**Kick-off: 750 W AC servo motor with holding brake**

A drives brand that sells matched servo sets online to small machine builders wants a motor for vertical and indexing axes. Its customers fit the motors themselves. Most returns come from leads pulled in transit or fitting, and from axes that drop or drift when power goes. We plan 20,000 a year.

**Drive**
- 750 W at 3000 rpm: 2.39 N m continuous, 7.16 N m peak; 5000 rpm at light load.
- The existing amplifier gives 200 V three-phase, 4.4 A continuous and 13.4 A peak.
- Rotor inertia with brake: at most 1.2 kg cm².
- Feedback: 8192 counts a turn, serial, on a 5 V supply.

**Holding**
- 2.4 N m without power, with at most 1 degree of play.
- Release on 24 V, also at 10 % below, using at most 10 W.

**Fit**
- Flange 80 mm square, pilot 70 h7 and 3 mm high, four M6 on a 90 mm circle. The screws go in from the motor's side.
- Shaft 16 h6, ending 40 mm ahead of the mounting face, with a 5 x 5 x 30 key.
- At most 210 mm behind the mounting face and 5 kg. Cable exits on one side only, within 60 mm of the axis, bending leads not counted.
- Leads end in the six-way plugs of the existing cabinet cables.

**Loads and surroundings**
- 392 N radially, 23 mm ahead of the mounting face, with 147 N axially either way; 20,000 h of bearing life at 3000 rpm.
- Leads take a pull of 100 N (power) and 60 N (feedback).
- Indoors, 0 to 40 °C, IP55 except where the shaft comes out.
- 1500 V AC from winding to earth for one minute.

We have machining, grinding, winding and assembly in house. Suppliers offer casting, forging, moulding, extrusion, sheet work, powder metal, circuit boards, springs and finishing.

---

**What the torque and shaft loads ask**

2.39 N m at 4.4 A needs at least 0.54 N m/A, and 7.16 N m at 13.4 A nearly the same. At 5000 rpm the winding's own voltage must still stay under 200 V, so the torque constant has a narrow band.

The front bearing's middle lies 7.5 mm behind the mounting face and the rear one's 101 mm. A 392 N load 23 mm ahead of the face puts 392 x 124 / 93.5 = 520 N on the front bearing and 128 N on the rear.

**Everything in line on one shaft**

From the front come the motor, the rear bearing, the brake and the encoder. A brake between front bearing and winding would hold just as well, but its wires would have to pass the stator, and a worn disc would mean stripping the motor. Behind the rear bearing it comes free once cover, encoder and brake housing are off.

One long housing would save seams, but the rear bearing needs a wall in the middle, and the brake must be tested before it is closed in. So there are four aluminium castings on spigots: frame, bracket, brake housing and cover. They end 189.5 mm behind the face.

The M6 screws need room behind the flange, so grooves run along the corners. Their roots lie 38.4 mm from the axis, which leaves 6.6 mm from each screw's centre for a 10 mm head. They also limit the stator: at 73 mm across, the frame's necks are just under 2 mm thick.

**A rotor small enough to accelerate**

The rotor is 34 mm over its magnets and 62 mm long. As a solid cylinder of 7.5 g/cm³ it weighs 0.42 kg and has ½ x 0.42 x 17² = 61 kg mm², or 0.61 kg cm². Shaft ends, bearing rings and brake bring the total to an estimated 0.9. Rated torque asks 21 kPa of shear at the rotor's surface, reasonable for neodymium magnets without a fan.

Eight poles face twelve teeth, so cogging repeats every 15 degrees. Two rows of magnets stepped by 7.5 degrees cancel its main part. Both rows use the same sintered core, the second turned end for end. At 5000 rpm each 7.1 g magnet pulls outward with about 30 N, or 0.1 MPa on its glued face; adhesive, good for several MPa, and glass tape hold it. The running gap over the tape is 0.5 mm.

**Winding without a needle in the slot**

A one-piece stator needs slots open at the bore, wide enough for a winding needle, and that needle takes room from the copper. Instead, a star of twelve teeth is joined by 0.5 mm bridges at the bore. Ready-wound coils slide on from outside, and the star is pressed into a notched ring. The bridges leak some flux, which I accept for full slots.

Each coil has 42 turns of 0.8 mm wire; four in series make a phase. 168 turns of about 157 mm give 0.92 ohm at 20 °C, or 53 W of copper loss at 4.4 A, and more when hot. I estimate 0.59 N m/A warm, which is 178 V between lines at 5000 rpm; with cold magnets it may be 192 V. Polyester liners stand 2.2 mm out of the stack for the 1500 V test. A ring-shaped board joins the coils in star.

**Keeping the stator tight when hot**

The ring is 0.08 mm larger than the frame's bore. Heating to 90 °C takes 0.05 of that, since aluminium grows more than steel. A tighter fit would strain the thin necks: 0.08 / 73 x 71 GPa is already 78 MPa on average. With tolerances the fit runs from about nothing to 0.115 mm. The tightest gives 112 MPa on average and more in the necks; that peak must be worked out against A380's yield of about 160 MPa. Heat-curing epoxy fills the joint and eight lugs in cast flutes carry the torque, with 0.4 MPa on their flanks at 7.16 N m.

**Bearings and shaft**

The 6204 in front is held both ways, so the output end stays put as the shaft warms. The 6202 behind slides against a 60 N wave washer. It is 35 mm across and passes the 35.5 mm stator bore, so the finished rotor goes in from the front.

With 520 N radially and 147 + 60 N axially, the 6204 carries an equivalent load of about 690 N. Against its 12.7 kN rating that is some 34,000 h at 3000 rpm.

The C45 shaft bends most at the 16 mm step, 20 mm from the load: 392 x 20 / 402 mm³ = 20 MPa. With the peak torque's 9 MPa of shear and a notch factor of 3 that makes about 75 MPa, well under C45's 250 MPa or so in fatigue.

**A brake that holds by springs**

A permanent-magnet brake has less play, but its release voltage has an upper limit too. Springs need only enough current. Six of them, each at 7.5 N/mm x 5.35 mm = 40 N, press an armature on a friction disc with two faces at 23 mm mean radius. At the lining's least friction that holds 2 x 0.25 x 240 x 0.023 = 2.8 N m; at 0.35 it is 3.9.

The spacers are ground to 7.95 mm, armature and disc together measure 7.8, and the difference is the 0.15 mm gap. The disc's spline has 0.12 mm of play at 16 mm radius and the armature 0.1 mm at 28.5 mm, together 0.6 degrees.

**Position on the back of a brake**

A magnet on the shaft's end would be shorter, but it would sit close behind a coil that switches on and off. A glass disc with 2048 lines, counted four times a line, gives the 8192 counts and ignores that field. It has its own small shaft and bearings, because it runs 0.35 mm from its detector.

A flexible coupling would add length and twist. Instead, a centre screw clamps the encoder's shaft in the motor shaft's tail, and a flat spring leaf keeps its housing from turning.

**How the pieces are made at 20,000 a year**

- The housings are die-cast in A380, then turned where they locate. Four side slides let the frame's long faces go without draft.
- Laminations and leaf are stamped.
- Cores, brake yoke and hub are pressed powder, which gives keyways, splines and the coil's groove without cutting. Fits and pole faces are ground.
- Insulators, bobbin, dust ring and outlets are moulded in glass-filled PBT.
- The shaft is turned, milled and ground.
- Bearings, magnets, disc, keys, wave washers and plugs are bought.

**Leads and water**

A collar crimped on each jacket sits in a pocket of its outlet, so solder joints carry no pull. Under each outlet a rubber seal grips the lead and has a 1.4 mm bead squeezed into a 1 mm gap. O-rings close the two rear spigots and liquid sealant the frame's joint. Inside, the earth wire has a slack loop, so that the bracket can come off the shaft with the wire attached.

**Assembly and service**

The stator drops into the heated frame. The rotor follows from the front and its retainer is screwed on. Then come wiring, bracket, brake, brake housing, encoder, cover and outlets. Direct current in the winding holds the rotor at a pole while the encoder is set and clamped. Anyone who removes the encoder must repeat that setting.

**Check against the brief**

- Continuous and peak torque, 5000 rpm: to be tested. Peak is estimated at 7.45 N m, only 4 % over, so saturation must be calculated before release.
- Inertia: an estimated 0.9 kg cm², to be tested.
- 8192 counts, serial, on 5 V: not met yet. 4 x 2048 lines give the count, but the detector chip's pins and disc size must first be checked against its data sheet. Neither that chip nor the serial driver is in the model; both must be added to the encoder's boards.
- Holding 2.4 N m: met, 2.8 at the least friction, and still 2.4 with springs 10 % weak and the gap worn to 0.29 mm. Play: met, 0.6 degrees.
- Brake power: met, 24² / 75 = 7.7 W. Release at 21.6 V: to be tested; I estimate 420 N of pull, hot.
- Flange, pilot and shaft: met, with 80 mm square, 69.97 to 70 mm by 3 and four 7 mm holes on 90; 15.989 to 16 mm, 40 mm out, with a 5 x 5 x 30 key. Plugs: both are six-way; their fit to the cabinet cables is to be tested.
- Size: met, 189.5 mm long and 51 mm from the axis at the power outlet, both exits on top. Mass: met, 4.3 kg.
- Bearing life: fatigue life is met; grease life in the warm motor is to be tested.
- Lead pull: collars are rated 150 and 80 N; the whole joints are to be tested.
- Heat at 40 °C, IP55 and 1500 V: to be tested.

Weak spots still open: the shaft has no oil seal, so a wet gearbox needs its own. The loosest stator fit relies on epoxy, whose bond must be worked out for the 0.055 mm gap when hot. The encoder's board may reach about 95 °C, so its chips must be of the 125 °C grade. No sensor watches the winding, so the amplifier must limit the load; the buyer has yet to confirm that it does, or the winding needs a sensor.

design.py (build123d, millimetres) builds the pieces and their assembly, and ends with product, the parts list, where each made piece names the folder of its shop programs. Its other words: bodies: what moves as one, the first standing still; joins: how the copies of a body hold; joints: a tree, each at 0 in the pose drawn; after: joints that move first; flexible: thin and springy; stops: copies that meet at the end of a range; springs: their two ends; cables: drawn only; order: each copy with the way it comes from, and how far; show: about six seconds of the product at work; stands: false if it is held, hung or bolted down; mounted: what a wall, door or bench holds; in_place: wound, tied or threaded where it sits; carries: the load of its use; yearly: how many are made in a year; spec: the ratings, loads, sizes and flows of such a product; drives: what moves each axis; tools: tool points with their payload; tolerances: datums, sizes and fits that matter, by piece. Part 1 of 3:

FILE: design.py
"""AC servo motor, 750 W, 200 V, 80 mm flange, with holding brake and optical encoder.

Pieces are drawn with z along the shaft toward the rear and y upward; a name that ends in _Z is a distance behind the flange face.
"""
import math

from build123d import *


# Body
SIDE = 80
GROOVE_AT, GROOVE_ROOT, GROOVE_R = 25, 25.5, 6.5  # corner grooves: mouth and root from the middle, root radius
EDGE_R, SEAM_CHAMFER = 1.8, 0.4
FRAME_L, BRACKET_T, HOUSING_L, COVER_L = 103.5, 7.5, 44.5, 34
BRACKET_Z = FRAME_L
HOUSING_Z = BRACKET_Z + BRACKET_T
COVER_Z = HOUSING_Z + HOUSING_L
BRACKET_DRAFT, HOUSING_DRAFT, COVER_DRAFT = 1, 0.6, 0.8
CORE_DRAFT, BOSS_DRAFT, PLASTIC_DRAFT = 1.5, 3, 1
LEAD_IN, STEP_CHAMFER, CAST_R = 0.5, 0.3, 1.5
M2_CLEAR, M3_CLEAR, M4_CLEAR = 2.2, 3.4, 4.5

# Flange: mates with a machine face for 80 mm servo motors, 70 h7 pilot and four M6 on a 90 circle
FLANGE_T, FLANGE_R, FLANGE_BLEND, FLANGE_EDGE_R = 8, 6, 1, 0.6
MOUNT_PCD, MOUNT_HOLE = 90, 7
PILOT_D, PILOT_H = 69.98, 3
PILOT_LIMITS = [-0.01, 0.02]  # 70 h7
EDGE_BREAK = 0.3  # on the flange's cut edges, which the fitter handles
FACE_POCKET_AT, FACE_POCKET_DEPTH = (-21, 35.2), 4.5  # cored pockets in the flange's face

# Spigots between the four housings; the two rear ones carry O-rings
SPIGOT_L, SPIGOT_WALL, SPIGOT_PLAY, FRONT_SPIGOT_L = 4.2, 3, 0.06, 3
SEAT_D, SEAT_L = 70, 4.5
CORD, GLAND_AT, GLAND_W, GLAND_DEPTH = 1.5, 1, 2, 1.15

# Ball bearings (bore, outside, width, inner ring's outside)
FRONT_BEARING = (20, 47, 14, 28.6)  # 6204
REAR_BEARING = (15, 35, 11, 21.4)  # 6202
ENCODER_BEARING = (6, 13, 5, 8.2)  # 686
FRONT_BEARING_Z, REAR_BEARING_Z, ENCODER_BEARING_Z = 0.5, 95.5, (157, 166)
JOURNAL_FIT, SEAT_PLAY = 0.01, 0.02
REAR_SEAT_D = REAR_BEARING[1] + SEAT_PLAY  # the rear bearing slides against the wave washer
REAR_WAVE, ENCODER_WAVE = (29, 34.6, 0.4, 1.7), (10.6, 12.8, 0.15, 1)  # wave washers: bore, outside, thickness, fitted height
RETAINER_D, RETAINER_BORE, RETAINER_T, RETAINER_PCD, RETAINER_PLAY = 65, 34, 3, 55, 0.2
RETAINER_ANGLES = (90, 210, 330)
RETAINER_THREAD, COUNTERSINK_D, RETAINER_GAP = 8, 6.8, 0.25
RECESS_Z = FRONT_BEARING_Z + RETAINER_GAP  # the bearing stands proud of the recess, so the retainer clamps its outer ring

# Inside of the frame
FRAME_FLOOR_Z, FRAME_CORE_D, FRAME_CORE_DRAFT = 6, 69.8, 0.7
FRAME_BOSS_D, FRAME_BOSS_Z, FRAME_BOSS_R, FRAME_SHOULDER_D = 54, 16.2, 2.5, 41  # the boss stays 2 clear of the coils
RIB_T, RIB_Z, RIBS, SCREW_BOSS_D = 2.6, 13, 8, 8
FLUTE_AT, FLUTE_ANGLE, FLUTE_R = 33.7, 24, 5  # flutes in the bore keep the wall even behind the eight shoulders
WINDOW_W, WINDOW_L, WINDOW_R, WINDOW_Z, WINDOW_DRAFT = 14, 8.4, 2.4, 97.1, 6

# Body screws: each set stands in a pinwheel on the shoulders beside the grooves
BRACKET_SCREW_AT, BRACKET_NOTCH_AT, BRACKET_NOTCH_R, BRACKET_LUG = (-21.2, 35.6), (-15.8, 30), 5, 2.3
COVER_SCREW_AT, COVER_NOTCH_AT, COVER_NOTCH_R, COVER_LUG = (-36.2, 21), (-31, 16.5), 3.5, 24.5
HOUSING_SCREW_AT, HOUSING_LUG, HOUSING_COUNTERBORE = (-35.5, 14), 30.5, 6
BRACKET_THREAD, HOUSING_THREAD, COVER_THREAD = 10, 5.3, 6  # blind, like every thread that water can reach
COVER_EDGE_R, COVER_LUG_R, KNURLS = 1.2, 0.6, 30

# Inside of bracket, brake housing and cover
BRACKET_WEB, BRACKET_BOSS_D, BRACKET_HOLE, BRAKE_BOSS_H = 4, 41, 20, 4.5
EARTH_R, EARTH_ANGLE, EARTH_BOSS_H, EARTH_TURN = 27, 335, 3, -108
LOOP_OUT_R, LOOP_IN_R, LOOP_ANGLE = 32, 22, 290  # the earth wire's slack
OUTLET_PAD_W, OUTLET_PAD_Y, OUTLET_PAD_H, OUTLET_THREAD = 22, 29, 3, 6.5
CAST_ROOM_D, HOUSING_WALL, HOUSING_HOLE, FOOT_BOSS_D, COVER_WALL = 69.2, 3.5, 11, 7, 3
ENCODER_WIRE_HOLE, ENCODER_OUTLET_THREAD, COVER_RIB_Y, COVER_RIB_R = 5.5, 4.5, 34.6, 2.4
CORE_HOLE_AT, CORE_HOLE_D = (-20, 34.6), 5.6  # cored holes that lighten the shoulders
LONG_CORE, SHORT_CORE, SCREW_CORE_DRAFT = 28, 13.5, 1.2

# Stator: a star of 12 teeth, open to the outside, takes ready-wound coils and is then pressed into the ring
STATOR_D, STATOR_FIT, STATOR_BORE = 73, 0.08, 35.5
STATOR_SEAT_LIMITS, RING_LIMITS = "JS7", [-0.07, 0.02]  # of the shrink fit: the frame's bore and the ring's outside
SHEET_T, SHEETS, STACK_Z = 0.5, 124, 24.5
STACK_L = SHEETS * SHEET_T
TEETH, TOOTH_W, TOOTH_FROM, TOOTH_TO, TOOTH_R = 12, 6, 19, 31.4, 0.4
BRIDGE_T, SLOT_R = 0.5, 0.3  # bridges at the bore join the teeth and shut the slots
NOTCH_DEPTH, NOTCH_PLAY, STAR_FIT = 0.8, 0.02, 0.03
HALF_PITCH = 180 / TEETH
FLUTE_ANGLES = [90 * k + s * FLUTE_ANGLE for k in range(4) for s in (-1, 1)]
LUG_R = 3.8  # a lug in each flute keys the ring, which so goes in only at whole pole pairs
LINER_T, LINER_R, LINER_PLAY, LINER_PAST = 0.19, 0.2, 0.04, 2.2  # 2.4 of creepage from wire to iron
LAP_FROM, LAP_TO, LAP_PLAY = 3.6, 7.8, 0.02
SADDLE_H, SADDLE_R, SADDLE_PLAY, SADDLE_WALL = 3, 0.8, 0.1, 1.2
CHEEK_T, CHEEK_W, CHEEK_H = 1.05, 9, 5.2
TERMINAL_WALL, TERMINAL_WALL_W, TERMINAL_WALL_H, POST_D, POST_H = 1.3, 15.2, 6, 2.6, 7.9
PIN_R, PIN_D, PIN_L, PIN_SUNK, PIN_BOSS_D, PIN_GRIP = 33, 1, 8, 3.6, 3.2, 0.1
WIRE_D, COIL_BUILD = 0.8, 4.1  # 42 turns in layers of 13, 12, 9, 6 and 2
COIL_FROM, COIL_TO = TOOTH_FROM + LINER_T, TOOTH_TO - LINER_PLAY - 2 * LINER_T - LAP_PLAY
RING_BOARD_D, RING_BOARD_BORE, RING_BOARD_T, RING_PIN_HOLE = 69.6, 45, 1.6, 1.3
STACK_MID, TERMINAL_Z = STACK_Z + STACK_L / 2, STACK_Z + STACK_L + SADDLE_PLAY
RING_BOARD_Z = TERMINAL_Z + POST_H
PHASE_R, PHASE_HOLE, FIRST_COIL = 24.8, 1.3, 7
PIN_ANGLES = [HALF_PITCH * (k - 0.5) for k in range(2 * TEETH)]
PHASE_ANGLES = [PIN_ANGLES[2 * (FIRST_COIL - k)] for k in range(3)]  # U, V, W: forward is anticlockwise, seen from the load

# Rotor: 8 poles in two rows, stepped against cogging
POLES, ROW_SKEW = 8, 7.5
ROW_L = STACK_L / 2
CORE_BORE, CORE_PLAY, CORE_D, CORE_RIB_W, CORE_RIB_H = 20, 0.02, 27.9, 1.5, 0.8
MAGNET_ID, MAGNET_OD, MAGNET_ARC, MAGNET_L = 28, 34, 38, 30.8
MAGNET_ANGLES = [[s * ROW_SKEW / 2 + k * 360 / POLES for k in range(POLES)] for s in (1, -1)]
TAPE_T, BALANCE_D, BALANCE_T, BALANCE_FIT = 0.25, 33, 4, 0.07  # heat takes 0.02 of the aluminium rings' fit
BALANCE_BORE = CORE_BORE - CORE_PLAY - BALANCE_FIT

# Brake: springs close it, 24 V opens it
YOKE_D, YOKE_BORE, YOKE_L, YOKE_PLAY = 64, 16, 27, 0.25
COIL_ROOM_ID, COIL_ROOM_OD, YOKE_FLOOR = 31, 47, 5
BRAKE_PCD, SPRING_PCD, SPACER_PCD = 55, 55.5, 57
SPACER_ANGLES, BRAKE_SCREW_ANGLES = (90, 210, 330), (30, 150, 270)
BRAKE_WIRE_R, BRAKE_WIRE_ANGLE, BRAKE_WIRE_HOLE, WIRE_SLOT_W, WIRE_SLOT_FROM = 26.5, 76, 5.5, 5.4, 23
WIRE_SLEEVE_D, WIRE_SLEEVE_BORE, WIRE_SLEEVE_L = 5.4, 4.5, 6  # the brake's plug passes through it
BRAKE_SOCKET, BRAKE_SOCKET_Z, BRAKE_PLUG_GRIP = (3.5, 4.5, 4.5), 126, 1.5
SPRINGS, SPRING_D, SPRING_WIRE, SPRING_COILS, SPRING_FREE, SPRING_POCKET_D, SPRING_POCKET = 6, 5.6, 1, 14, 24.5, 5.9, 19
SPRING_ANGLES = range(0, 360, 360 // SPRINGS)
AIR_GAP, ARMATURE_T, LINING_T, BRAKE_PLATE_T = 0.15, 3.8, 4, 3.8
SPACER_HOLE, SPACER_BORE, SPACER_PLAY, SPACER_THREAD, HEAD_NOTCH = 6, 3.2, 0.1, 9.5, 8.4
SPACER_D, SPACER_L = SPACER_HOLE - SPACER_PLAY, AIR_GAP + ARMATURE_T + LINING_T
LINING_D, LINING_ID, LINING_RELIEF = 50, 42, 0.4
BRAKE_PLATE_D, BRAKE_PLATE_BORE = 66, 36
SPLINES, SPLINE_ROOT_D, SPLINE_TIP_D, SPLINE_W, SPLINE_PLAY = 12, 30, 34, 4, 0.12  # with the spacers' play, 0.6 degrees of backlash
HUB_BORE, HUB_L, HUB_Z, HUB_FIT, HUB_NOSE = 12, 8.5, 142.6, 0.02, 1
BOBBIN_WALL, BOBBIN_D, BOBBIN_L, BOBBIN_PLAY, BRAKE_COIL_D = 1, 46.4, 21, 0.2, 45.8
BOBBIN_ROOT_R = BOBBIN_WALL / 2  # where barrel and cheeks meet
BOBBIN_MOUTH_R = BOBBIN_ROOT_R + BOBBIN_WALL
POLE_Z = HOUSING_Z + YOKE_L
ARMATURE_Z = POLE_Z + AIR_GAP
LINING_Z = ARMATURE_Z + ARMATURE_T
BRAKE_PLATE_Z = LINING_Z + LINING_T

# Shaft: the end is 16 h6 x 40 with a DIN 6885 keyway
SHAFT_D, SHAFT_OUT, COLLAR_D, REAR_SHOULDER_D, BRAKE_NECK_D = 15.99, 40, 25.6, 18.9, 14
SHAFT_LIMITS = [-0.001, 0.01]  # 16 h6
TAIL_D, TAIL_Z, SHAFT_END_Z = 10, 151.6, 155.4
TAIL_BORE_L, TAIL_MOUTH, TAIL_THREAD, CENTRE_D = 3.5, 6.8, 7, 2
# DIN 6885 keys: width, length, depth of the seat, middle
OUTPUT_KEY, CORE_KEY, HUB_KEY = (5, 30, 3, -23), (3, 36, 1.8, STACK_MID), (4, 8, 2.5, HUB_Z + HUB_L / 2)
KEY_FIT, KEY_PLAY, CORE_KEYWAY, HUB_KEYWAY = 0.025, 0.02, 1.4, 1.8  # the seats are P9
# DIN 471 circlip: groove, thickness, lug, back, plier hole, lug width, gap
FRONT_CLIP = (19, 1.2, 4, 2.6, 2, 4, 3.6)
# DIN 9925 snap ring, without lugs, so that it touches only the bearing's inner ring: groove, thickness, width, gap
ENCODER_CLIP = (5.7, 0.7, 1.1, 1.5)
CLIP_PLAY = 0.1

# Encoder: it rides on the motor's shaft, and a leaf spring keeps its housing from turning
ENCODER_SHAFT_Z = SHAFT_END_Z - TAIL_BORE_L
NECK_D, STUB_END_Z, STUB_BORE, CENTRE_SCREW_Z, SETTING_SLOT = 8, 184, 6, 176, 1.5
BEARING_SPACER_D, BEARING_SPACER_L = 12.9, ENCODER_BEARING_Z[1] - ENCODER_BEARING_Z[0] - ENCODER_BEARING[2] - ENCODER_WAVE[3]
LEAF_T, LEAF_R, LEAF_W, LEAF_BLEND = 0.3, 29.2, 1.6, 1
FOOT_SCREW_R, FOOT_SLOT_ARC, FOOT_W, TAB_SCREW_R, TAB_BOSS_D, TAB_THREAD = 29.5, 8, 6.4, 21.5, 5.5, 6.5
SKIRT_D, SKIRT_WALL, DECK_H, DECK_T, DECK_STEP = 51.6, 2, 11, 2.5, 1
ENCODER_HUB_D, ENCODER_SHOULDER_D, SMALL_BOSS_D, DECK_BOSS_H = 18, 10.5, 5, 2.5
DISC_D, DISC_BORE, DISC_T, DISC_GAP, TRACK_R = 34, 10, 1, 0.35, 14.5
DISC_SEAT_D, DISC_SEAT_T, DISC_PLAY = 14, 1.7, 0.4  # the disc's bore stands free of the stub, which grows more than glass
DUST_RING_D, DUST_RING_WALL, DUST_RING_H, DUST_RING_PLAY = 48, 1.4, 10.2, 0.3
POCKET_D, POCKET_H, BOARD_SCREW_R = 6.4, 5.2, 21
LED_D, LED_RIM_D, LED_RIM_T, LED_H, LED_PITCH, LED_HOLE = 3, 3.8, 1, 5.1, 2.54, 0.9
DETECTOR_ID, DETECTOR_OD, DETECTOR_ARC, DETECTOR_T, SENSOR_H = 18, 44, 134, 1, 0.9
DETECTOR_SCREW_R, DETECTOR_SCREW_ANGLES = 19.3, (213, 327)
DOWEL_R, DOWEL_D, DOWEL_L, DOWEL_FIT, DOWEL_PLAY, DOWEL_PROUD = 12.5, 2.5, 6, 0.02, 0.05, 0.5
HEADER_R, HEADER_ANGLE, HEADER_PITCH, HEADER_PIN, HEADER_HOLE, HEADER_PAST = 19.4, 240, 1.27, 0.4, 0.65, 0.5
ENCODER_BOARD_T, ENCODER_BOARD_BORE = 1.2, 10.6
SOCKET_W, SOCKET_L, SOCKET_H, SOCKET_Y, SOCKET_PITCH, PLUG_FIT = 12.75, 6.1, 2, 18.5, 1.5, 0.03
LEAF_Z = COVER_Z + SPIGOT_L
ENCODER_Z = LEAF_Z + LEAF_T
DECK_Z = ENCODER_Z + DECK_H
DETECTOR_Z = DECK_Z + DECK_STEP
DISC_Z = DETECTOR_Z + DETECTOR_T + SENSOR_H + DISC_GAP
ENCODER_BOARD_Z = DECK_Z + DUST_RING_H
PARTS_Z = ENCODER_BOARD_Z + ENCODER_BOARD_T

# Cable outlets: x along the motor, z up from the seal
SEAL_T, SEAL_GAP, SEAL_PROUD = 0.85, 1, 0.3
BEAD_R, BEAD_FROM, BEAD_TO, BEAD_W, BEAD_CORNER_R, BEAD_RING_R = 0.7, 0.9, 13.2, 19.4, 1.5, 4.5  # a round bead in each seal is squeezed by 0.4, with about 1 N a mm
STOP_D, HEEL_D, HEEL_X, HEEL_PITCH, STOP_PLAY = 5.2, 3, 24.3, 6, 0.2  # feet pass the seal and stand on the metal
POWER_OUTLET_Z, POWER_L, POWER_W = 89, 26.5, 21
POWER_DECK, POWER_EAVE, POWER_RIDGE, POWER_RIDGE_W = 5.8, 8.4, 10, 6.8
POWER_STEP_X, POWER_SLOPE_X, POWER_SCREW_Y, POWER_CORNER_R = 14, 18.7, 7, 0.8
POWER_SCREW_Z = BRACKET_Z + BRACKET_T / 2
POWER_SCREW_X = POWER_SCREW_Z - POWER_OUTLET_Z
POWER_LEAD_D, POWER_LEAD_H = 7, 4.2
OUTLET_WALL, OUTLET_BOSS_D, GROMMET_D, GROMMET_L, LEAD_GRIP, GROMMET_SQUEEZE = 1.6, 6.4, 8.6, 2.4, 0.1, 0.3
CRIMP_D, CRIMP_BORE, CRIMP_L, CRIMP_PLAY, EAR_SPAN, EAR_T, EAR_RIB_Y, EAR_RIB_T = 7.4, 6.2, 2.5, 0.1, 13.2, 1.6, 5.7, 1.2  # collar on the power lead
ENCODER_OUTLET_Z, ENCODER_OUTLET_L, ENCODER_OUTLET_W, ENCODER_OUTLET_H = 162.5, 12, 23, 8
ENCODER_DECK, ENCODER_POCKET_W, ENCODER_SCREW_Y, ENCODER_CORNER_R, ENCODER_EDGE_R = 4, 6.4, 8, 1.8, 1
ENCODER_LEAD_D = 5.6
SLEEVE_D, SLEEVE_H, SLEEVE_TAPER = 8.4, 3.4, 3
HEX_CRIMP_AF, HEX_CRIMP_BORE, HEX_CRIMP_L = 6.4, 5, 3  # collar on the encoder lead
SKIRT_T, SKIRT_PLAY, POWER_SKIRT_L, ENCODER_SKIRT_L = 0.9, 0.1, 3.6, 4.9  # the seals line the holes that the wires pass
TIE_X, TIE_W, TIE_T = 45, 2.5, 1

# Plugs at the leads' ends
POWER_PLUG_L, POWER_PLUG_W, POWER_PLUG_H, POWER_PLUG_PITCH = 27.4, 20.3, 14, 6.35
ENCODER_PLUG_L, ENCODER_PLUG_W, ENCODER_PLUG_H = 43.5, 18.8, 12
SHRINK_SLEEVE_L, SHRINK_SLEEVE_T = 15, 0.5

UP = (Align.CENTER, Align.CENTER, Align.MIN)
DOWN = (Align.CENTER, Align.CENTER, Align.MAX)


def tan(degrees):
    return math.tan(math.radians(degrees))


def cos(degrees):
    return math.cos(math.radians(degrees))


def polar(r, degrees):
    return r * math.cos(math.radians(degrees)), r * math.sin(math.radians(degrees))


def on_circle(r, angles):
    return [polar(r, a) for a in angles]


def pinwheel(at):
    """A point and its three quarter turns about the axis."""
    x, y = at
    return [(x, y), (-y, x), (-x, -y), (y, -x)]


def half_section(points):
    """A section to revolve about z, from (r, z) points; a third number rounds that corner."""
    with BuildSketch(Plane.XZ) as section:
        area = sum(a[0] * b[1] - b[0] * a[1] for a, b in zip(points, [*points[1:], points[0]]))
        Polygon(*[p[:2] for p in (points if area > 0 else points[::-1])], align=None)
        for r, z, radius in (p for p in points if len(p) == 3):
            fillet(section.vertices().sort_by_distance((r, z, 0))[0], radius)
    return section.sketch


def ring_section(bore, outside, length, edge=0, z=0):
    """A ring's section, with its four edges chamfered."""
    with BuildSketch(Plane.XZ) as section:
        with Locations((bore / 2, z)):
            Rectangle((outside - bore) / 2, length, align=Align.MIN)
        if edge:
            chamfer(section.vertices(), edge)
    return section.sketch


def body_section(notched=False):
    """The square with its four corner grooves; notched: with the steps for the cover's screws."""
    half = SIDE / 2
    corner = [(-GROOVE_AT, half), (-GROOVE_ROOT, GROOVE_ROOT), (-half, GROOVE_AT)]
    with BuildSketch() as section:
        Polygon(*[pinwheel(p)[k] for k in range(4) for p in corner], align=None)
        fillet([v for v in section.vertices() if max(abs(v.X), abs(v.Y)) < half - 1], GROOVE_R)
        if notched:
            with PolarLocations(0, 4), Locations(COVER_NOTCH_AT):
                RectangleRounded(half, half, COVER_NOTCH_R, align=(Align.MAX, Align.MIN), mode=Mode.SUBTRACT)
        sharp = [v for v in section.vertices() if max(abs(v.X), abs(v.Y)) > half - 0.01]
        if notched:
            sharp += [section.vertices().sort_by_distance((*p, 0))[0] for p in pinwheel((COVER_NOTCH_AT[0], GROOVE_ROOT))]
        fillet(sharp, EDGE_R)
    return section.sketch


def drafted_body(length, angle, notched=False):
    """The body's section from z = 0, narrowing toward the rear."""
    with BuildPart() as body:
        extrude(body_section(notched), length)
        draft(body.faces().sort_by(Axis.Z)[1:-1], Plane.XY, angle)
    return body.part


def spigot_points(z, turned_inside=True):
    """A spigot with its O-ring gland; it stands on z and points to the rear."""
    r, floor, bore = (SEAT_D - SPIGOT_PLAY) / 2, SEAT_D / 2 - GLAND_DEPTH, SEAT_D / 2 - SPIGOT_WALL
    points = [(bore, 0), (r, 0), (r, GLAND_AT), (floor, GLAND_AT), (floor, GLAND_AT + GLAND_W), (r, GLAND_AT + GLAND_W), (r, SPIGOT_L - LEAD_IN), (r - LEAD_IN, SPIGOT_L)]
    points += [(bore + LEAD_IN, SPIGOT_L), (bore, SPIGOT_L - LEAD_IN)] if turned_inside else [(bore + SPIGOT_L * tan(CORE_DRAFT), SPIGOT_L)]
    return [(x, z + h) for x, h in points]


def room_section(depth):
    """The cast room of brake housing and cover, with the turned seat for a spigot at its mouth."""
    wall = lambda z: CAST_ROOM_D / 2 - z * tan(CORE_DRAFT)
    return half_section([(0, 0), (SEAT_D / 2 + LEAD_IN, 0), (SEAT_D / 2, LEAD_IN), (SEAT_D / 2, SEAT_L), (wall(SEAT_L), SEAT_L), (wall(depth), depth, CAST_R), (0, depth)])


def core_pin(d, depth, angle=CORE_DRAFT):
    """What a tapered core pin leaves: from z = 0 to that depth."""
    with BuildPart() as pin:
        revolve(half_section([(0, 0), (d / 2, 0), (d / 2 - depth * tan(angle), depth, 1), (0, depth)]))
    return pin.part


def flutes():
    """The eight flutes in the frame's bore, from its floor to its rear face."""
    depth = FRAME_L - FRAME_FLOOR_Z
    with BuildPart() as cores:
        with Locations(*[(*p, FRAME_FLOOR_Z) for p in on_circle(FLUTE_AT, FLUTE_ANGLES)]):
            Cone(FLUTE_R - depth * tan(FRAME_CORE_DRAFT), FLUTE_R, depth, align=UP)
    return cores.part


def frame_core_r(z):
    return FRAME_CORE_D / 2 + (z - FRAME_FLOOR_Z) * tan(FRAME_CORE_DRAFT)


# ======== Housings

def make_frame():
    bearing_r, bearing_end = FRONT_BEARING[1] / 2, FRONT_BEARING_Z + FRONT_BEARING[2]
    recess_r, bore_r = (RETAINER_D + RETAINER_PLAY) / 2, STATOR_D / 2
    boss_top_r = FRAME_BOSS_D / 2 - (FRAME_BOSS_Z - FRAME_FLOOR_Z) * tan(BOSS_DRAFT)
    with BuildPart() as blends:  # the grooves run into the flange
        Box(2 * SIDE, 2 * SIDE, FLANGE_T, align=UP)
        extrude(body_section(), 2 * FLANGE_T)
        fillet(blends.faces().filter_by(Plane.XY).sort_by(Axis.Z)[1].inner_wires()[0].edges(), FLANGE_BLEND)
        with BuildSketch():
            RectangleRounded(SIDE - 2 * FLANGE_EDGE_R, SIDE - 2 * FLANGE_EDGE_R, FLANGE_R - FLANGE_EDGE_R)
        extrude(amount=2 * FLANGE_T, mode=Mode.INTERSECT)
    with BuildPart() as frame:
        with BuildSketch():
            RectangleRounded(SIDE, SIDE, FLANGE_R)
        extrude(amount=FLANGE_T)
        fillet(frame.faces().sort_by(Axis.Z)[-1].edges(), FLANGE_EDGE_R)
        extrude(body_section(), FRAME_L)
        chamfer(frame.faces().sort_by(Axis.Z)[-1].edges(), SEAM_CHAMFER)
        add(blends.part)
        revolve(half_section([(0, 0), (0, -PILOT_H), (PILOT_D / 2 - LEAD_IN, -PILOT_H), (PILOT_D / 2, LEAD_IN - PILOT_H), (PILOT_D / 2, 0)]))
        # retainer recess, bearing seat, winding room and stator bore
        revolve(half_section([
            (0, -PILOT_H), (recess_r + EDGE_BREAK, -PILOT_H), (recess_r, EDGE_BREAK - PILOT_H), (recess_r, RECESS_Z),
            (bearing_r + LEAD_IN, RECESS_Z), (bearing_r, RECESS_Z + LEAD_IN),
            (bearing_r, bearing_end), (FRAME_SHOULDER_D / 2, bearing_end), (FRAME_SHOULDER_D / 2, FRAME_BOSS_Z), (boss_top_r, FRAME_BOSS_Z, FRAME_BOSS_R),
            (FRAME_BOSS_D / 2, FRAME_FLOOR_Z, CAST_R), (FRAME_CORE_D / 2, FRAME_FLOOR_Z, CAST_R),
            (frame_core_r(STACK_Z), STACK_Z), (bore_r, STACK_Z), (bore_r, FRAME_L - LEAD_IN), (bore_r + LEAD_IN, FRAME_L), (0, FRAME_L)]), mode=Mode.SUBTRACT)
        add(flutes(), mode=Mode.SUBTRACT)
        with BuildSketch(Plane.XY.offset(FRAME_FLOOR_Z)):  # ribs, and bosses for the retainer's screws
            with PolarLocations(boss_top_r - 1, RIBS):
                Rectangle(bore_r - boss_top_r + 1, RIB_T + 0.4, align=(Align.MIN, Align.CENTER))
            with Locations(*on_circle(RETAINER_PCD / 2 + 0.5, RETAINER_ANGLES)):
                Circle(SCREW_BOSS_D / 2)
        extrude(amount=RIB_Z - FRAME_FLOOR_Z, taper=BOSS_DRAFT)
        with BuildSketch(Plane.XZ.offset(-SIDE / 2)):  # window for the power wires
            with Locations((0, WINDOW_Z)):
                RectangleRounded(WINDOW_W, WINDOW_L, WINDOW_R)
        extrude(amount=SIDE / 8, taper=WINDOW_DRAFT, mode=Mode.SUBTRACT)
        with Locations(*pinwheel(FACE_POCKET_AT), *pinwheel(FACE_POCKET_AT[::-1])):
            add(core_pin(CORE_HOLE_D, FACE_POCKET_DEPTH, BOSS_DRAFT), mode=Mode.SUBTRACT)
        with PolarLocations(MOUNT_PCD / 2, 4, 45):
            Cylinder(MOUNT_HOLE / 2, FLANGE_T, align=UP, mode=Mode.SUBTRACT)
        face_edges = frame.edges().filter_by_position(Axis.Z, -0.01, 0.01)  # rim, pockets and mounting holes, but not the pilot's root
        chamfer([e for e in face_edges if (e @ 0.5).length > PILOT_D / 2 + LEAD_IN], EDGE_BREAK)
        with Locations(*[(*p, RECESS_Z) for p in on_circle(RETAINER_PCD / 2, RETAINER_ANGLES)]):
            Cylinder(3 / 2, RETAINER_THREAD, align=UP, mode=Mode.SUBTRACT)  # M3
        with Locations(*[(*p, FRAME_L) for p in pinwheel(BRACKET_SCREW_AT)]):
            Cylinder(4 / 2, BRACKET_THREAD, align=DOWN, mode=Mode.SUBTRACT)  # M4
    return frame.part


def make_rear_bracket():
    web, nose = BRACKET_T - BRACKET_WEB, REAR_BEARING_Z - BRACKET_Z
    rim_r, spigot_r, bearing_r = STATOR_D / 2 - SPIGOT_WALL, (STATOR_D - SPIGOT_PLAY) / 2, REAR_SEAT_D / 2
    floor = nose + REAR_BEARING[2] + REAR_WAVE[3]
    with BuildPart() as bracket:
        add(drafted_body(BRACKET_T, BRACKET_DRAFT))
        with BuildSketch(Plane.XY.offset(BRACKET_LUG)):  # notches for the screw heads
            with PolarLocations(0, 4), Locations(BRACKET_NOTCH_AT):
                RectangleRounded(SIDE / 4, SIDE / 4, BRACKET_NOTCH_R, align=(Align.MAX, Align.MIN))
        extrude(amount=BRACKET_T, taper=-CORE_DRAFT, mode=Mode.SUBTRACT)
        # spigots, wiring room, bosses and bearing seat
        revolve(half_section([(rim_r, 0), (spigot_r, 0), (spigot_r, LEAD_IN - FRONT_SPIGOT_L), (spigot_r - LEAD_IN, -FRONT_SPIGOT_L),
                              (rim_r + FRONT_SPIGOT_L * tan(BOSS_DRAFT), -FRONT_SPIGOT_L)]))
        revolve(half_section(spigot_points(BRACKET_T)))
        revolve(half_section([(0, 0), (rim_r, 0), (rim_r - web * tan(BOSS_DRAFT), web, CAST_R), (0, web)]), mode=Mode.SUBTRACT)
        revolve(half_section([(0, nose), (BRACKET_BOSS_D / 2 - (web - nose) * tan(CORE_DRAFT), nose), (BRACKET_BOSS_D / 2, web), (0, web)]))
        face = Plane.XY.offset(web)
        with BuildSketch(face):
            with Locations(*on_circle(BRAKE_PCD / 2, BRAKE_SCREW_ANGLES)):
                Circle(SCREW_BOSS_D / 2)
        extrude(amount=-BRAKE_BOSS_H, taper=BOSS_DRAFT)
        with BuildSketch(face):
            with PolarLocations((BRACKET_BOSS_D / 2 + rim_r) / 2, 3, BRAKE_SCREW_ANGLES[0]):
                Rectangle(rim_r - BRACKET_BOSS_D / 2 + 2, RIB_T)
            with Locations(polar(EARTH_R, EARTH_ANGLE)):
                Circle(SCREW_BOSS_D / 2)
        extrude(amount=-EARTH_BOSS_H, taper=BOSS_DRAFT)
        with BuildSketch(face):
            with Locations((0, OUTLET_PAD_Y)):
                RectangleRounded(OUTLET_PAD_W, SIDE / 2 - OUTLET_PAD_Y - SPIGOT_WALL, CAST_R, align=(Align.CENTER, Align.MIN))
        extrude(amount=-OUTLET_PAD_H, taper=BOSS_DRAFT)
        revolve(half_section([(0, nose), (bearing_r + LEAD_IN, nose), (bearing_r, nose + LEAD_IN), (bearing_r, floor), (BRACKET_HOLE / 2, floor),
                              (BRACKET_HOLE / 2, BRACKET_T), (0, BRACKET_T)]), mode=Mode.SUBTRACT)
        for d, places in ((M4_CLEAR, pinwheel(BRACKET_SCREW_AT)), (3, [polar(EARTH_R, EARTH_ANGLE)]),
                          (4, on_circle(BRAKE_PCD / 2, BRAKE_SCREW_ANGLES)), (BRAKE_WIRE_HOLE, [polar(BRAKE_WIRE_R, BRAKE_WIRE_ANGLE)])):
            with Locations(*[(*p, BRACKET_T) for p in places]):
                Cylinder(d / 2, BRACKET_T - nose, align=DOWN, mode=Mode.SUBTRACT)
        with Locations(*[(*p, BRACKET_T) for p in pinwheel(HOUSING_SCREW_AT)]):
            Cylinder(3 / 2, HOUSING_THREAD, align=DOWN, mode=Mode.SUBTRACT)  # M3
        with BuildSketch(Plane.XZ.offset(-SIDE / 2)):  # M3 for the power outlet
            with Locations(*[(s * POWER_SCREW_Y, POWER_SCREW_Z - BRACKET_Z) for s in (-1, 1)]):
                Circle(3 / 2)
        extrude(amount=OUTLET_THREAD, mode=Mode.SUBTRACT)
    return bracket.part


def make_brake_housing():
    wall = HOUSING_L - HOUSING_WALL
    with BuildPart() as housing:
        add(drafted_body(HOUSING_L, HOUSING_DRAFT))
        # room, spigot, encoder bosses and screw holes
        revolve(room_section(wall), mode=Mode.SUBTRACT)
        revolve(half_section(spigot_points(HOUSING_L, turned_inside=False)))
        with BuildSketch(Plane.XY.offset(HOUSING_L)):
            with PolarLocations(FOOT_SCREW_R, 2):
                Circle(FOOT_BOSS_D / 2)
        extrude(amount=SPIGOT_L, taper=BOSS_DRAFT)
        with Locations((0, 0, wall)):
            Cone(HOUSING_HOLE / 2, HOUSING_HOLE / 2 + HOUSING_WALL * tan(BOSS_DRAFT), HOUSING_WALL, align=UP, mode=Mode.SUBTRACT)
            with PolarLocations(FOOT_SCREW_R, 2):
                Cylinder(3 / 2, HOUSING_WALL + SPIGOT_L, align=UP, mode=Mode.SUBTRACT)  # M3
        with Locations((0, 0, HOUSING_L)):
            with Locations(*pinwheel(COVER_SCREW_AT)):
                Cylinder(3 / 2, COVER_THREAD, align=DOWN, mode=Mode.SUBTRACT)  # M3
            with Locations(*pinwheel(HOUSING_SCREW_AT)):
                CounterBoreHole(M3_CLEAR / 2, HOUSING_COUNTERBORE / 2, HOUSING_L - HOUSING_LUG, HOUSING_L)
        with Locations(*pinwheel(CORE_HOLE_AT[::-1])):
            add(core_pin(CORE_HOLE_D, LONG_CORE), mode=Mode.SUBTRACT)
        with Locations(*pinwheel(CORE_HOLE_AT)):
            add(core_pin(CORE_HOLE_D, SHORT_CORE), mode=Mode.SUBTRACT)
            with Locations(Location((0, 0, HOUSING_L), (180, 0, 0))):
                add(core_pin(CORE_HOLE_D, LONG_CORE), mode=Mode.SUBTRACT)
    return housing.part


OUTLET_SEAT = Location((0, SIDE / 2 - (ENCODER_OUTLET_Z - COVER_Z) * tan(COVER_DRAFT), ENCODER_OUTLET_Z - COVER_Z), (COVER_DRAFT - 90, 0, 0))  # square to the cover's drafted top


def make_encoder_cover():
    rib_z = SEAT_L + STEP_CHAMFER
    rib_l = COVER_L - COVER_WALL - rib_z
    with BuildPart() as lugs:
        add(drafted_body(COVER_LUG, COVER_DRAFT))
        fillet(lugs.faces().sort_by(Axis.Z)[-1].edges(), COVER_LUG_R)
    with BuildPart() as cover:
        add(drafted_body(COVER_L, COVER_DRAFT, notched=True))
        fillet(cover.faces().sort_by(Axis.Z)[-1].edges(), COVER_EDGE_R)
        add(lugs.part)
        revolve(room_section(COVER_L - COVER_WALL), mode=Mode.SUBTRACT)
        with Locations(*pinwheel(COVER_SCREW_AT)):
            Cone(M3_CLEAR / 2 + COVER_LUG * tan(SCREW_CORE_DRAFT), M3_CLEAR / 2, COVER_LUG, align=UP, mode=Mode.SUBTRACT)
        with Locations(*pinwheel(CORE_HOLE_AT)):
            add(core_pin(CORE_HOLE_D, LONG_CORE), mode=Mode.SUBTRACT)
        with Locations(*[(s * ENCODER_SCREW_Y, COVER_RIB_Y, rib_z) for s in (-1, 1)]):  # ribs under the outlet's threads
            Cone(COVER_RIB_R, COVER_RIB_R + rib_l * tan(CORE_DRAFT), rib_l, align=UP)
        with Locations(OUTLET_SEAT):  # wire hole and two M3 under the outlet
            Hole(ENCODER_WIRE_HOLE / 2, SIDE / 4)
            with GridLocations(2 * ENCODER_SCREW_Y, 0, 2, 1):
                Hole(3 / 2, ENCODER_OUTLET_THREAD)
    return cover.part


def make_bearing_retainer():
    with BuildPart() as retainer:
        revolve(ring_section(RETAINER_BORE, RETAINER_D, RETAINER_T))
        with Locations(*[Location((*p, 0), (180, 0, 0)) for p in on_circle(RETAINER_PCD / 2, RETAINER_ANGLES)]):
            CounterSinkHole(M3_CLEAR / 2, COUNTERSINK_D / 2, RETAINER_T, 90)
    return retainer.part


# ======== Stator

def make_lamination():
    """The ring, with a notch for each tooth."""
    with BuildPart() as lamination:
        with BuildSketch():
            Circle((STATOR_D + STATOR_FIT) / 2)
            with Locations(*on_circle(FLUTE_AT, FLUTE_ANGLES)):
                Circle(LUG_R)
            RegularPolygon(TOOTH_TO, TEETH, major_radius=False, rotation=HALF_PITCH, mode=Mode.SUBTRACT)
            with PolarLocations(TOOTH_TO, TEETH):
                RectangleRounded(2 * NOTCH_DEPTH, TOOTH_W + NOTCH_PLAY, SLOT_R, mode=Mode.SUBTRACT)
        extrude(amount=SHEET_T)
    return lamination.part


def make_tooth_lamination():
    """The star, with a tooth along x."""
    with BuildPart() as lamination:
        with BuildSketch() as star:
            RegularPolygon(STATOR_BORE / 2 + BRIDGE_T, TEETH, major_radius=False)
            with PolarLocations(0, TEETH):
                RectangleRounded(TOOTH_TO + NOTCH_DEPTH + STAR_FIT / 2, TOOTH_W, TOOTH_R, align=(Align.MIN, Align.CENTER))
            fillet([v for v in star.vertices() if Vector(v).length < TOOTH_FROM], SLOT_R)
            Circle(STATOR_BORE / 2, mode=Mode.SUBTRACT)
        extrude(amount=SHEET_T)
    return lamination.part


def half_slot(x, inset):
    """How far the room for a coil reaches beside the tooth along x, so far in from the liner's outside."""
    return x * tan(HALF_PITCH) - (LINER_PLAY + inset) / cos(HALF_PITCH)


def liner_points(inset):
    """The liner's corners beside the tooth along x, so far in from its outside; its two ends lap against the ring."""
    flank, near, far, lap = TOOTH_W / 2 + LINER_PLAY + inset, TOOTH_FROM + inset, TOOTH_TO - LINER_PLAY - inset, COIL_TO + LINER_T - inset
    return [(far, LAP_TO), (far, flank), (near, flank), (near, half_slot(near, inset)), (lap, half_slot(lap, inset)), (lap, LAP_FROM)]


def make_slot_liner():
    """Polyester film, folded shut round one side of a coil: it parts the coil from the iron and from the next phase."""
    outside, inside = liner_points(0), liner_points(LINER_T)
    with BuildPart() as liner:
        with BuildSketch():
            with BuildLine():
                FilletPolyline(*outside, radius=LINER_R + LINER_T)
                FilletPolyline(*inside, radius=LINER_R)
                Line(outside[0], inside[0])
                Line(outside[-1], inside[-1])
            make_face()
        extrude(amount=STACK_L / 2 + LINER_PAST, both=True)
    return liner.part


def saddle(end):
    """Lies on the end of the tooth along x, at z = 0: a cored bed for the turns, with a cheek toward the bore."""
    start, width = TOOTH_FROM - CHEEK_T / 2, TOOTH_W + 2 * LINER_PLAY
    with BuildPart() as bed:
        with BuildSketch(Plane.YZ.offset(start)) as section:
            Rectangle(width, SADDLE_H, align=(Align.CENTER, Align.MIN))
            fillet(section.vertices().group_by(Axis.Y)[-1], SADDLE_R)
        extrude(amount=end - start)
        with BuildSketch():
            with Locations((TOOTH_FROM, 0)):
                Rectangle(CHEEK_T, CHEEK_W, align=(Align.MAX, Align.CENTER))
        extrude(amount=CHEEK_H, taper=PLASTIC_DRAFT)
        with BuildSketch():
            with Locations((TOOTH_FROM + SADDLE_PLAY, 0)):
                RectangleRounded(end - SADDLE_WALL - TOOTH_FROM - SADDLE_PLAY, width - 2 * SADDLE_WALL, SADDLE_R, align=(Align.MIN, Align.CENTER))
        extrude(amount=SADDLE_H - SADDLE_WALL, taper=PLASTIC_DRAFT, mode=Mode.SUBTRACT)
    return bed.part


def make_insulator():
    """At the front of a tooth; it passes through the ring."""
    return saddle(TOOTH_TO - SADDLE_PLAY)


def make_terminal_insulator():
    """At the rear of a tooth; its wall carries the coil's two pins, and a post for the connection board."""
    pins = on_circle(PIN_R, PIN_ANGLES[:2])
    with BuildPart() as insulator:
        with BuildSketch():
            with Locations((TOOTH_TO, 0)):
                Rectangle(TERMINAL_WALL, TERMINAL_WALL_W, align=(Align.MIN, Align.CENTER))
        extrude(amount=TERMINAL_WALL_H, taper=PLASTIC_DRAFT)
        with BuildSketch():
            with Locations(*pins):
                Circle(PIN_BOSS_D / 2)
            Rectangle(2 * TOOTH_TO, TERMINAL_WALL_W, mode=Mode.SUBTRACT)
        extrude(amount=TERMINAL_WALL_H, taper=PLASTIC_DRAFT)
        with Locations((PIN_R, 0)):
            Cone(POST_D / 2, POST_D / 2 - POST_H * tan(PLASTIC_DRAFT), POST_H, align=UP)
        add(saddle(TOOTH_TO + TERMINAL_WALL / 4))
        with Locations(*[(*p, TERMINAL_WALL_H) for p in pins]):
            Cylinder((PIN_D - PIN_GRIP) / 2, PIN_SUNK, align=DOWN, mode=Mode.SUBTRACT)
    return insulator.part


def make_coil():
    """On the tooth along x, about the stack's middle; both ends are wrapped round their pins."""
    inner_w, inner_l, inner_r = TOOTH_W + 2 * (LINER_PLAY + LINER_T), STACK_L + 2 * (SADDLE_PLAY + SADDLE_H), SADDLE_H + SADDLE_PLAY - LINER_PAST
    far, length = Plane.YZ.offset(COIL_TO), COIL_TO - COIL_FROM
    with BuildPart() as coil:
        for build, taper, mode in ((half_slot(COIL_TO, LINER_T) - inner_w / 2, HALF_PITCH, Mode.ADD), (COIL_BUILD, 0, Mode.INTERSECT), (0, 0, Mode.SUBTRACT)):
            with BuildSketch(far):
                RectangleRounded(inner_w + 2 * build, inner_l + 2 * build, inner_r + build)
            extrude(amount=-length, taper=taper, mode=mode)
        chamfer(coil.faces().filter_by(Plane.YZ).edges(), LINER_R)
        with BuildSketch(Plane.XY.offset(TERMINAL_Z - STACK_MID + TERMINAL_WALL_H)):
            with Locations(*on_circle(PIN_R, PIN_ANGLES[:2])):
                Rectangle(4, WIRE_D, align=(Align.MAX, Align.CENTER))
                Circle(PIN_D / 2 + WIRE_D)
                Circle(PIN_D / 2 + 0.02, mode=Mode.SUBTRACT)
        extrude(amount=WIRE_D)
    return coil.part


def make_coil_pin():
    with BuildPart() as pin:
        Cylinder(PIN_D / 2, PIN_L, align=UP)
    return pin.part


def make_connection_board():
    with BuildPart() as board:
        with BuildSketch():
            Circle(RING_BOARD_D / 2)
            Circle(RING_BOARD_BORE / 2, mode=Mode.SUBTRACT)
            with Locations(*on_circle(PIN_R, PIN_ANGLES)):
                Circle(RING_PIN_HOLE / 2, mode=Mode.SUBTRACT)
            with Locations(*on_circle(PHASE_R, PHASE_ANGLES)):
                Circle(PHASE_HOLE / 2, mode=Mode.SUBTRACT)
        extrude(amount=RING_BOARD_T)
    return board.part


# ======== Rotor

# The shaft's steps: diameter, and where it ends
SHAFT_STEPS = [
    (SHAFT_D, -PILOT_H),
    (FRONT_BEARING[0] + JOURNAL_FIT, FRONT_BEARING_Z + FRONT_BEARING[2]),
    (COLLAR_D, STACK_Z - BALANCE_T),
    (CORE_BORE - CORE_PLAY, STACK_Z + STACK_L + BALANCE_T),
    (REAR_SHOULDER_D, REAR_BEARING_Z),
    (REAR_BEARING[0] + JOURNAL_FIT, REAR_BEARING_Z + REAR_BEARING[2] + 1),
    (BRAKE_NECK_D, HUB_Z),
    (HUB_BORE + HUB_FIT, TAIL_Z),
    (TAIL_D, SHAFT_END_Z)]
FRONT_GROOVE_Z = FRONT_BEARING_Z - FRONT_CLIP[1] - CLIP_PLAY
KEYS = [(OUTPUT_KEY, SHAFT_D), (CORE_KEY, CORE_BORE), (HUB_KEY, HUB_BORE)]  # each with the diameter of its step


def shaft_profile():
    """(r, z) from the output end to the encoder end; every step has a lead-in chamfer."""
    points = [(SHAFT_D / 2 - LEAD_IN, -SHAFT_OUT), (SHAFT_D / 2, LEAD_IN - SHAFT_OUT)]
    for (d, z), (next_d, _) in zip(SHAFT_STEPS, SHAFT_STEPS[1:]):
        r, next_r, c = d / 2, next_d / 2, STEP_CHAMFER
        points += [(r, z), (next_r - c, z), (next_r, z + c)] if next_r > r else [(r, z - c), (r - c, z), (next_r, z)]
    return points + [(TAIL_D / 2, SHAFT_END_Z - LEAD_IN), (TAIL_D / 2 - LEAD_IN, SHAFT_END_Z)]


def make_shaft():
    """The keyways face +y; the bore in the tail centres the encoder's shaft."""
    bore_r = ENCODER_BEARING[0] / 2
    tail = [(TAIL_MOUTH / 2, SHAFT_END_Z), (bore_r, SHAFT_END_Z - (TAIL_MOUTH / 2 - bore_r) / tan(30)), (bore_r, ENCODER_SHAFT_Z), (0, ENCODER_SHAFT_Z)]
    with BuildPart() as shaft:
        revolve(half_section([(0, CENTRE_D / 2 / tan(30) - SHAFT_OUT), (CENTRE_D / 2, -SHAFT_OUT), *shaft_profile(), *tail]))
        revolve(ring_section(FRONT_CLIP[0], COLLAR_D, FRONT_CLIP[1] + CLIP_PLAY, z=FRONT_GROOVE_Z), mode=Mode.SUBTRACT)
        for (width, length, seat, z), d in KEYS:
            with BuildSketch(Plane.XZ.offset(seat - d / 2)):
                with Locations((0, z)):
                    SlotOverall(length, width - KEY_FIT, rotation=90)
            extrude(amount=-width, mode=Mode.SUBTRACT)
        with Locations((0, 0, ENCODER_SHAFT_Z)):
            Cylinder(3 / 2, TAIL_THREAD, align=DOWN, mode=Mode.SUBTRACT)  # M3
    return shaft.part

def keyway(key, bore, depth):
    """The DIN 6885 keyway of a bore, toward +y."""
    with BuildSketch() as way:
        RectangleRounded(key[0] + KEY_PLAY, bore / 2 + depth, 0.2, align=(Align.CENTER, Align.MIN))
    return way.sketch


def make_rotor_core():
    """The poles stand half the rows' step off the keyway; the second core goes on turned end for end."""
    with BuildPart() as core:
        with BuildSketch():
            Circle(CORE_D / 2)
            with PolarLocations(CORE_D / 2, POLES, 180 / POLES + ROW_SKEW / 2):  # ribs that space the magnets
                RectangleRounded(2 * CORE_RIB_H, CORE_RIB_W, 0.3)
            Circle(CORE_BORE / 2, mode=Mode.SUBTRACT)
        extrude(amount=ROW_L)
        chamfer([e for e in core.edges().filter_by(GeomType.CIRCLE) if abs(e.radius - CORE_BORE / 2) < 0.01], LEAD_IN)
        extrude(keyway(CORE_KEY, CORE_BORE, CORE_KEYWAY), ROW_L, mode=Mode.SUBTRACT)
    return core.part


def make_magnet():
    with BuildPart() as magnet:
        with BuildSketch():
            Circle(MAGNET_OD / 2)
            Circle(MAGNET_ID / 2, mode=Mode.SUBTRACT)
            Polygon((0, 0), *on_circle(MAGNET_OD, (-MAGNET_ARC / 2, MAGNET_ARC / 2)), align=None, mode=Mode.INTERSECT)
        extrude(amount=MAGNET_L)
    return magnet.part


def make_magnet_tape():
    with BuildPart() as tape:
        revolve(ring_section(MAGNET_OD, MAGNET_OD + 2 * TAPE_T, STACK_L))
    return tape.part


def make_balance_ring():
    with BuildPart() as ring:
        revolve(ring_section(BALANCE_BORE, BALANCE_D, BALANCE_T, STEP_CHAMFER))
    return ring.part


# ======== Brake

def wire_slot():
    """The slot along the yoke's outside, in which the coil's socket and its wires lie."""
    with BuildSketch() as slot:
        with PolarLocations(WIRE_SLOT_FROM, 1, BRAKE_WIRE_ANGLE):
            Rectangle(YOKE_D / 4, WIRE_SLOT_W, align=(Align.MIN, Align.CENTER))
    return slot.sketch


def make_brake_yoke():
    with BuildPart() as yoke:
        revolve(ring_section(YOKE_BORE, YOKE_D - YOKE_PLAY, YOKE_L))
        revolve(ring_section(COIL_ROOM_ID, COIL_ROOM_OD, YOKE_L, z=YOKE_FLOOR), mode=Mode.SUBTRACT)
        extrude(wire_slot(), YOKE_L, mode=Mode.SUBTRACT)
        with Locations((0, 0, YOKE_L)):
            with Locations(*on_circle(SPRING_PCD / 2, SPRING_ANGLES)):
                Hole(SPRING_POCKET_D / 2, SPRING_POCKET)
            with Locations(*on_circle(SPACER_PCD / 2, SPACER_ANGLES)):
                Hole(3 / 2, SPACER_THREAD)  # M3
            with Locations(*on_circle(BRAKE_PCD / 2, BRAKE_SCREW_ANGLES)):
                Hole(M4_CLEAR / 2, YOKE_L)
    return yoke.part


def make_brake_bobbin():
    bore, rim = (COIL_ROOM_ID + BOBBIN_PLAY) / 2, BOBBIN_D / 2
    barrel, lean = bore + BOBBIN_WALL, BOBBIN_L * tan(0.5)
    with BuildPart() as bobbin:
        revolve(half_section([(bore + lean, 0, BOBBIN_MOUTH_R), (rim, 0), (rim, BOBBIN_WALL - 0.15), (barrel, BOBBIN_WALL, BOBBIN_ROOT_R),
                              (barrel, BOBBIN_L - BOBBIN_WALL, BOBBIN_ROOT_R), (rim, BOBBIN_L - BOBBIN_WALL + 0.15), (rim, BOBBIN_L), (bore, BOBBIN_L, BOBBIN_MOUTH_R)]))
    return bobbin.part


def make_brake_coil():
    with BuildPart() as coil:
        revolve(ring_section(COIL_ROOM_ID + BOBBIN_PLAY + 2 * BOBBIN_WALL, BRAKE_COIL_D, BOBBIN_L - 2 * BOBBIN_WALL))
        fillet(coil.edges().filter_by(GeomType.CIRCLE).group_by(SortBy.RADIUS)[0], BOBBIN_ROOT_R)
    return coil.part


def make_wire_sleeve():
    with BuildPart() as sleeve:
        revolve(ring_section(WIRE_SLEEVE_BORE, WIRE_SLEEVE_D, WIRE_SLEEVE_L))
    return sleeve.part


def make_brake_spring():
    with BuildPart() as spring:
        revolve(ring_section(SPRING_D - 2 * SPRING_WIRE, SPRING_D, SPRING_POCKET + AIR_GAP))
    return spring.part


def make_armature():
    with BuildPart() as armature:
        revolve(ring_section(YOKE_BORE, BRAKE_PLATE_D, ARMATURE_T))
        with BuildSketch():  # notches for the heads of the yoke's screws
            with PolarLocations(BRAKE_PCD / 2 + HEAD_NOTCH / 2, len(BRAKE_SCREW_ANGLES), BRAKE_SCREW_ANGLES[0]):
                SlotCenterToCenter(HEAD_NOTCH, HEAD_NOTCH)
        extrude(amount=ARMATURE_T, mode=Mode.SUBTRACT)
        with Locations(*on_circle(SPACER_PCD / 2, SPACER_ANGLES)):  # it slides on the spacers
            Hole(SPACER_HOLE / 2)
    return armature.part


def make_brake_plate():
    with BuildPart() as plate:
        revolve(ring_section(BRAKE_PLATE_BORE, BRAKE_PLATE_D, BRAKE_PLATE_T))
        with Locations(*[(*p, BRAKE_PLATE_T) for p in on_circle(SPACER_PCD / 2, SPACER_ANGLES)]):
            CounterSinkHole(M3_CLEAR / 2, COUNTERSINK_D / 2, BRAKE_PLATE_T, 90)
    return plate.part


def make_brake_spacer():
    with BuildPart() as spacer:
        revolve(ring_section(SPACER_BORE, SPACER_D, SPACER_L))
        chamfer(spacer.edges().filter_by(GeomType.CIRCLE).group_by(SortBy.RADIUS)[-1], 0.2)
    return spacer.part


def spline_section(play=0):
    """The hub's straight-sided spline, with a tooth along y; with play, the hole that takes it."""
    with BuildSketch() as spline:
        with PolarLocations(SPLINE_TIP_D / 4 + play, SPLINES):
            RectangleRounded(SPLINE_TIP_D / 2 + 2 * play, SPLINE_W + play, 0.5)
        Circle(SPLINE_ROOT_D / 2 + 2 * play)
        fillet([v for v in spline.vertices() if abs(Vector(v).length - SPLINE_ROOT_D / 2 - 2 * play) < 0.001], 0.3)
    return spline.sketch


def make_friction_disc():
    with BuildPart() as disc:
        Cylinder(LINING_D / 2, LINING_T, align=UP)
        for z, way in ((0, 1), (LINING_T, -1)):  # only the outer band rubs
            revolve(half_section([(0, z), (LINING_ID / 2, z), (LINING_ID / 2 - LINING_RELIEF, z + way * LINING_RELIEF), (0, z + way * LINING_RELIEF)]), mode=Mode.SUBTRACT)
        extrude(spline_section(SPLINE_PLAY), LINING_T, mode=Mode.SUBTRACT)
        chamfer(disc.faces().filter_by(Plane.XY).sort_by(Axis.Z)[1].inner_wires()[0].edges(), 0.25)  # lead-in for the hub's teeth
    return disc.part


def make_brake_hub():
    """The teeth are chamfered at the rear, where the disc slides on."""
    tip, land = SPLINE_TIP_D / 2, 0.2
    with BuildPart() as hub:
        extrude(spline_section(), HUB_L)
        revolve(half_section([(tip - HUB_NOSE - land, HUB_L), (tip - land, HUB_L - HUB_NOSE), (tip + 1, HUB_L - HUB_NOSE), (tip + 1, HUB_L)]), mode=Mode.SUBTRACT)
        Hole(HUB_BORE / 2)
        chamfer([e for e in hub.edges().filter_by(GeomType.CIRCLE) if abs(e.radius - HUB_BORE / 2) < 0.01], STEP_CHAMFER)
        extrude(keyway(HUB_KEY, HUB_BORE, HUB_KEYWAY), HUB_L, mode=Mode.SUBTRACT)
    return hub.part


# ======== Encoder

FOOT_PLACES, TAB_PLACES = on_circle(FOOT_SCREW_R, (0, 180)), on_circle(TAB_SCREW_R, (90, 270))


def make_encoder_leaf():
    """Stiff against turning, soft to the shaft's run-out and growth: two feet on the motor, and two tabs across them under the encoder."""
    paths = [CenterArc((0, 0), FOOT_SCREW_R, middle - FOOT_SLOT_ARC / 2, FOOT_SLOT_ARC) for middle in (0, 180)]
    with BuildPart() as leaf:
        with BuildSketch() as plan:
            Circle(LEAF_R + LEAF_W / 2)
            Circle(LEAF_R - LEAF_W / 2, mode=Mode.SUBTRACT)
            for path in paths:
                SlotArc(path, FOOT_W)
            with PolarLocations(TAB_SCREW_R, 2, 90):
                Circle(SMALL_BOSS_D / 2)
                Rectangle(LEAF_R - TAB_SCREW_R, SMALL_BOSS_D, align=(Align.MIN, Align.CENTER))
            fillet([v for v in plan.vertices() if abs(abs(Vector(v).length - LEAF_R) - LEAF_W / 2) < 0.001], LEAF_BLEND)
            for path in paths:  # slots for the fine setting to the rotor's poles
                SlotArc(path, M3_CLEAR, mode=Mode.SUBTRACT)
            with Locations(*TAB_PLACES):
                Circle(M2_CLEAR / 2, mode=Mode.SUBTRACT)
        extrude(amount=LEAF_T)
    return leaf.part


def detector_pads():
    """Under each end of the detector board, from its dowel to its screw."""
    with BuildSketch() as pads:
        for angle in DETECTOR_SCREW_ANGLES:
            with PolarLocations((DOWEL_R + DETECTOR_SCREW_R) / 2, 1, angle):
                SlotCenterToCenter(DETECTOR_SCREW_R - DOWEL_R, SMALL_BOSS_D)
    return pads.sketch


def make_encoder_housing():
    """Stands on the leaf's tabs at z = 0."""
    skirt = lambda z: SKIRT_D / 2 - z * tan(CORE_DRAFT)
    under, top, nose, floor = DECK_H - DECK_T, DECK_H + DECK_STEP, ENCODER_BEARING_Z[0] - ENCODER_Z, ENCODER_BEARING_Z[1] + ENCODER_BEARING[2] - ENCODER_Z
    lip, bearing_r, hub_r = (DUST_RING_D + DUST_RING_PLAY) / 2, (ENCODER_BEARING[1] + SEAT_PLAY) / 2, ENCODER_HUB_D / 2
    with BuildPart() as housing:
        revolve(half_section([
            (skirt(0) - SKIRT_WALL, 0), (skirt(0), 0), (skirt(top), top), (lip + 0.1, top), (lip, DECK_H), (hub_r - 0.6, DECK_H), (hub_r - 0.7, top),
            (ENCODER_SHOULDER_D / 2, top), (ENCODER_SHOULDER_D / 2, floor), (bearing_r, floor), (bearing_r, nose + STEP_CHAMFER), (bearing_r + STEP_CHAMFER, nose), (hub_r, nose),
            (hub_r + (under - nose) * tan(BOSS_DRAFT), under, 1), (skirt(under) - SKIRT_WALL, under, 1)]))
        extrude(Pos(0, 0, DECK_H) * detector_pads(), DECK_STEP, taper=2 * BOSS_DRAFT)
        with BuildSketch(Plane.XY.offset(under)):  # bosses for the encoder board's screws
            with PolarLocations(BOARD_SCREW_R + 0.7, 2):
                SlotOverall(SMALL_BOSS_D + 1.4, SMALL_BOSS_D)
        extrude(amount=-DECK_BOSS_H, taper=2 * BOSS_DRAFT)
        with BuildSketch(Plane.XY.offset(under)):  # and for the leaf's
            with PolarLocations(TAB_SCREW_R, 2, 90):
                Circle(TAB_BOSS_D / 2)
                Rectangle(skirt(under) - SKIRT_WALL / 2 - TAB_SCREW_R, TAB_BOSS_D, align=(Align.MIN, Align.CENTER))
        extrude(amount=-under, taper=CORE_DRAFT)
        with Locations(*[(*p, top) for p in on_circle(DETECTOR_SCREW_R, DETECTOR_SCREW_ANGLES) + on_circle(BOARD_SCREW_R, (0, 180))]):
            Cylinder(2 / 2, top, align=DOWN, mode=Mode.SUBTRACT)  # M2
        with Locations(*TAB_PLACES):
            Cylinder(2 / 2, TAB_THREAD, align=UP, mode=Mode.SUBTRACT)  # M2
        with Locations(*on_circle(DOWEL_R, DETECTOR_SCREW_ANGLES)):
            Hole((DOWEL_D - DOWEL_FIT) / 2)
    return housing.part
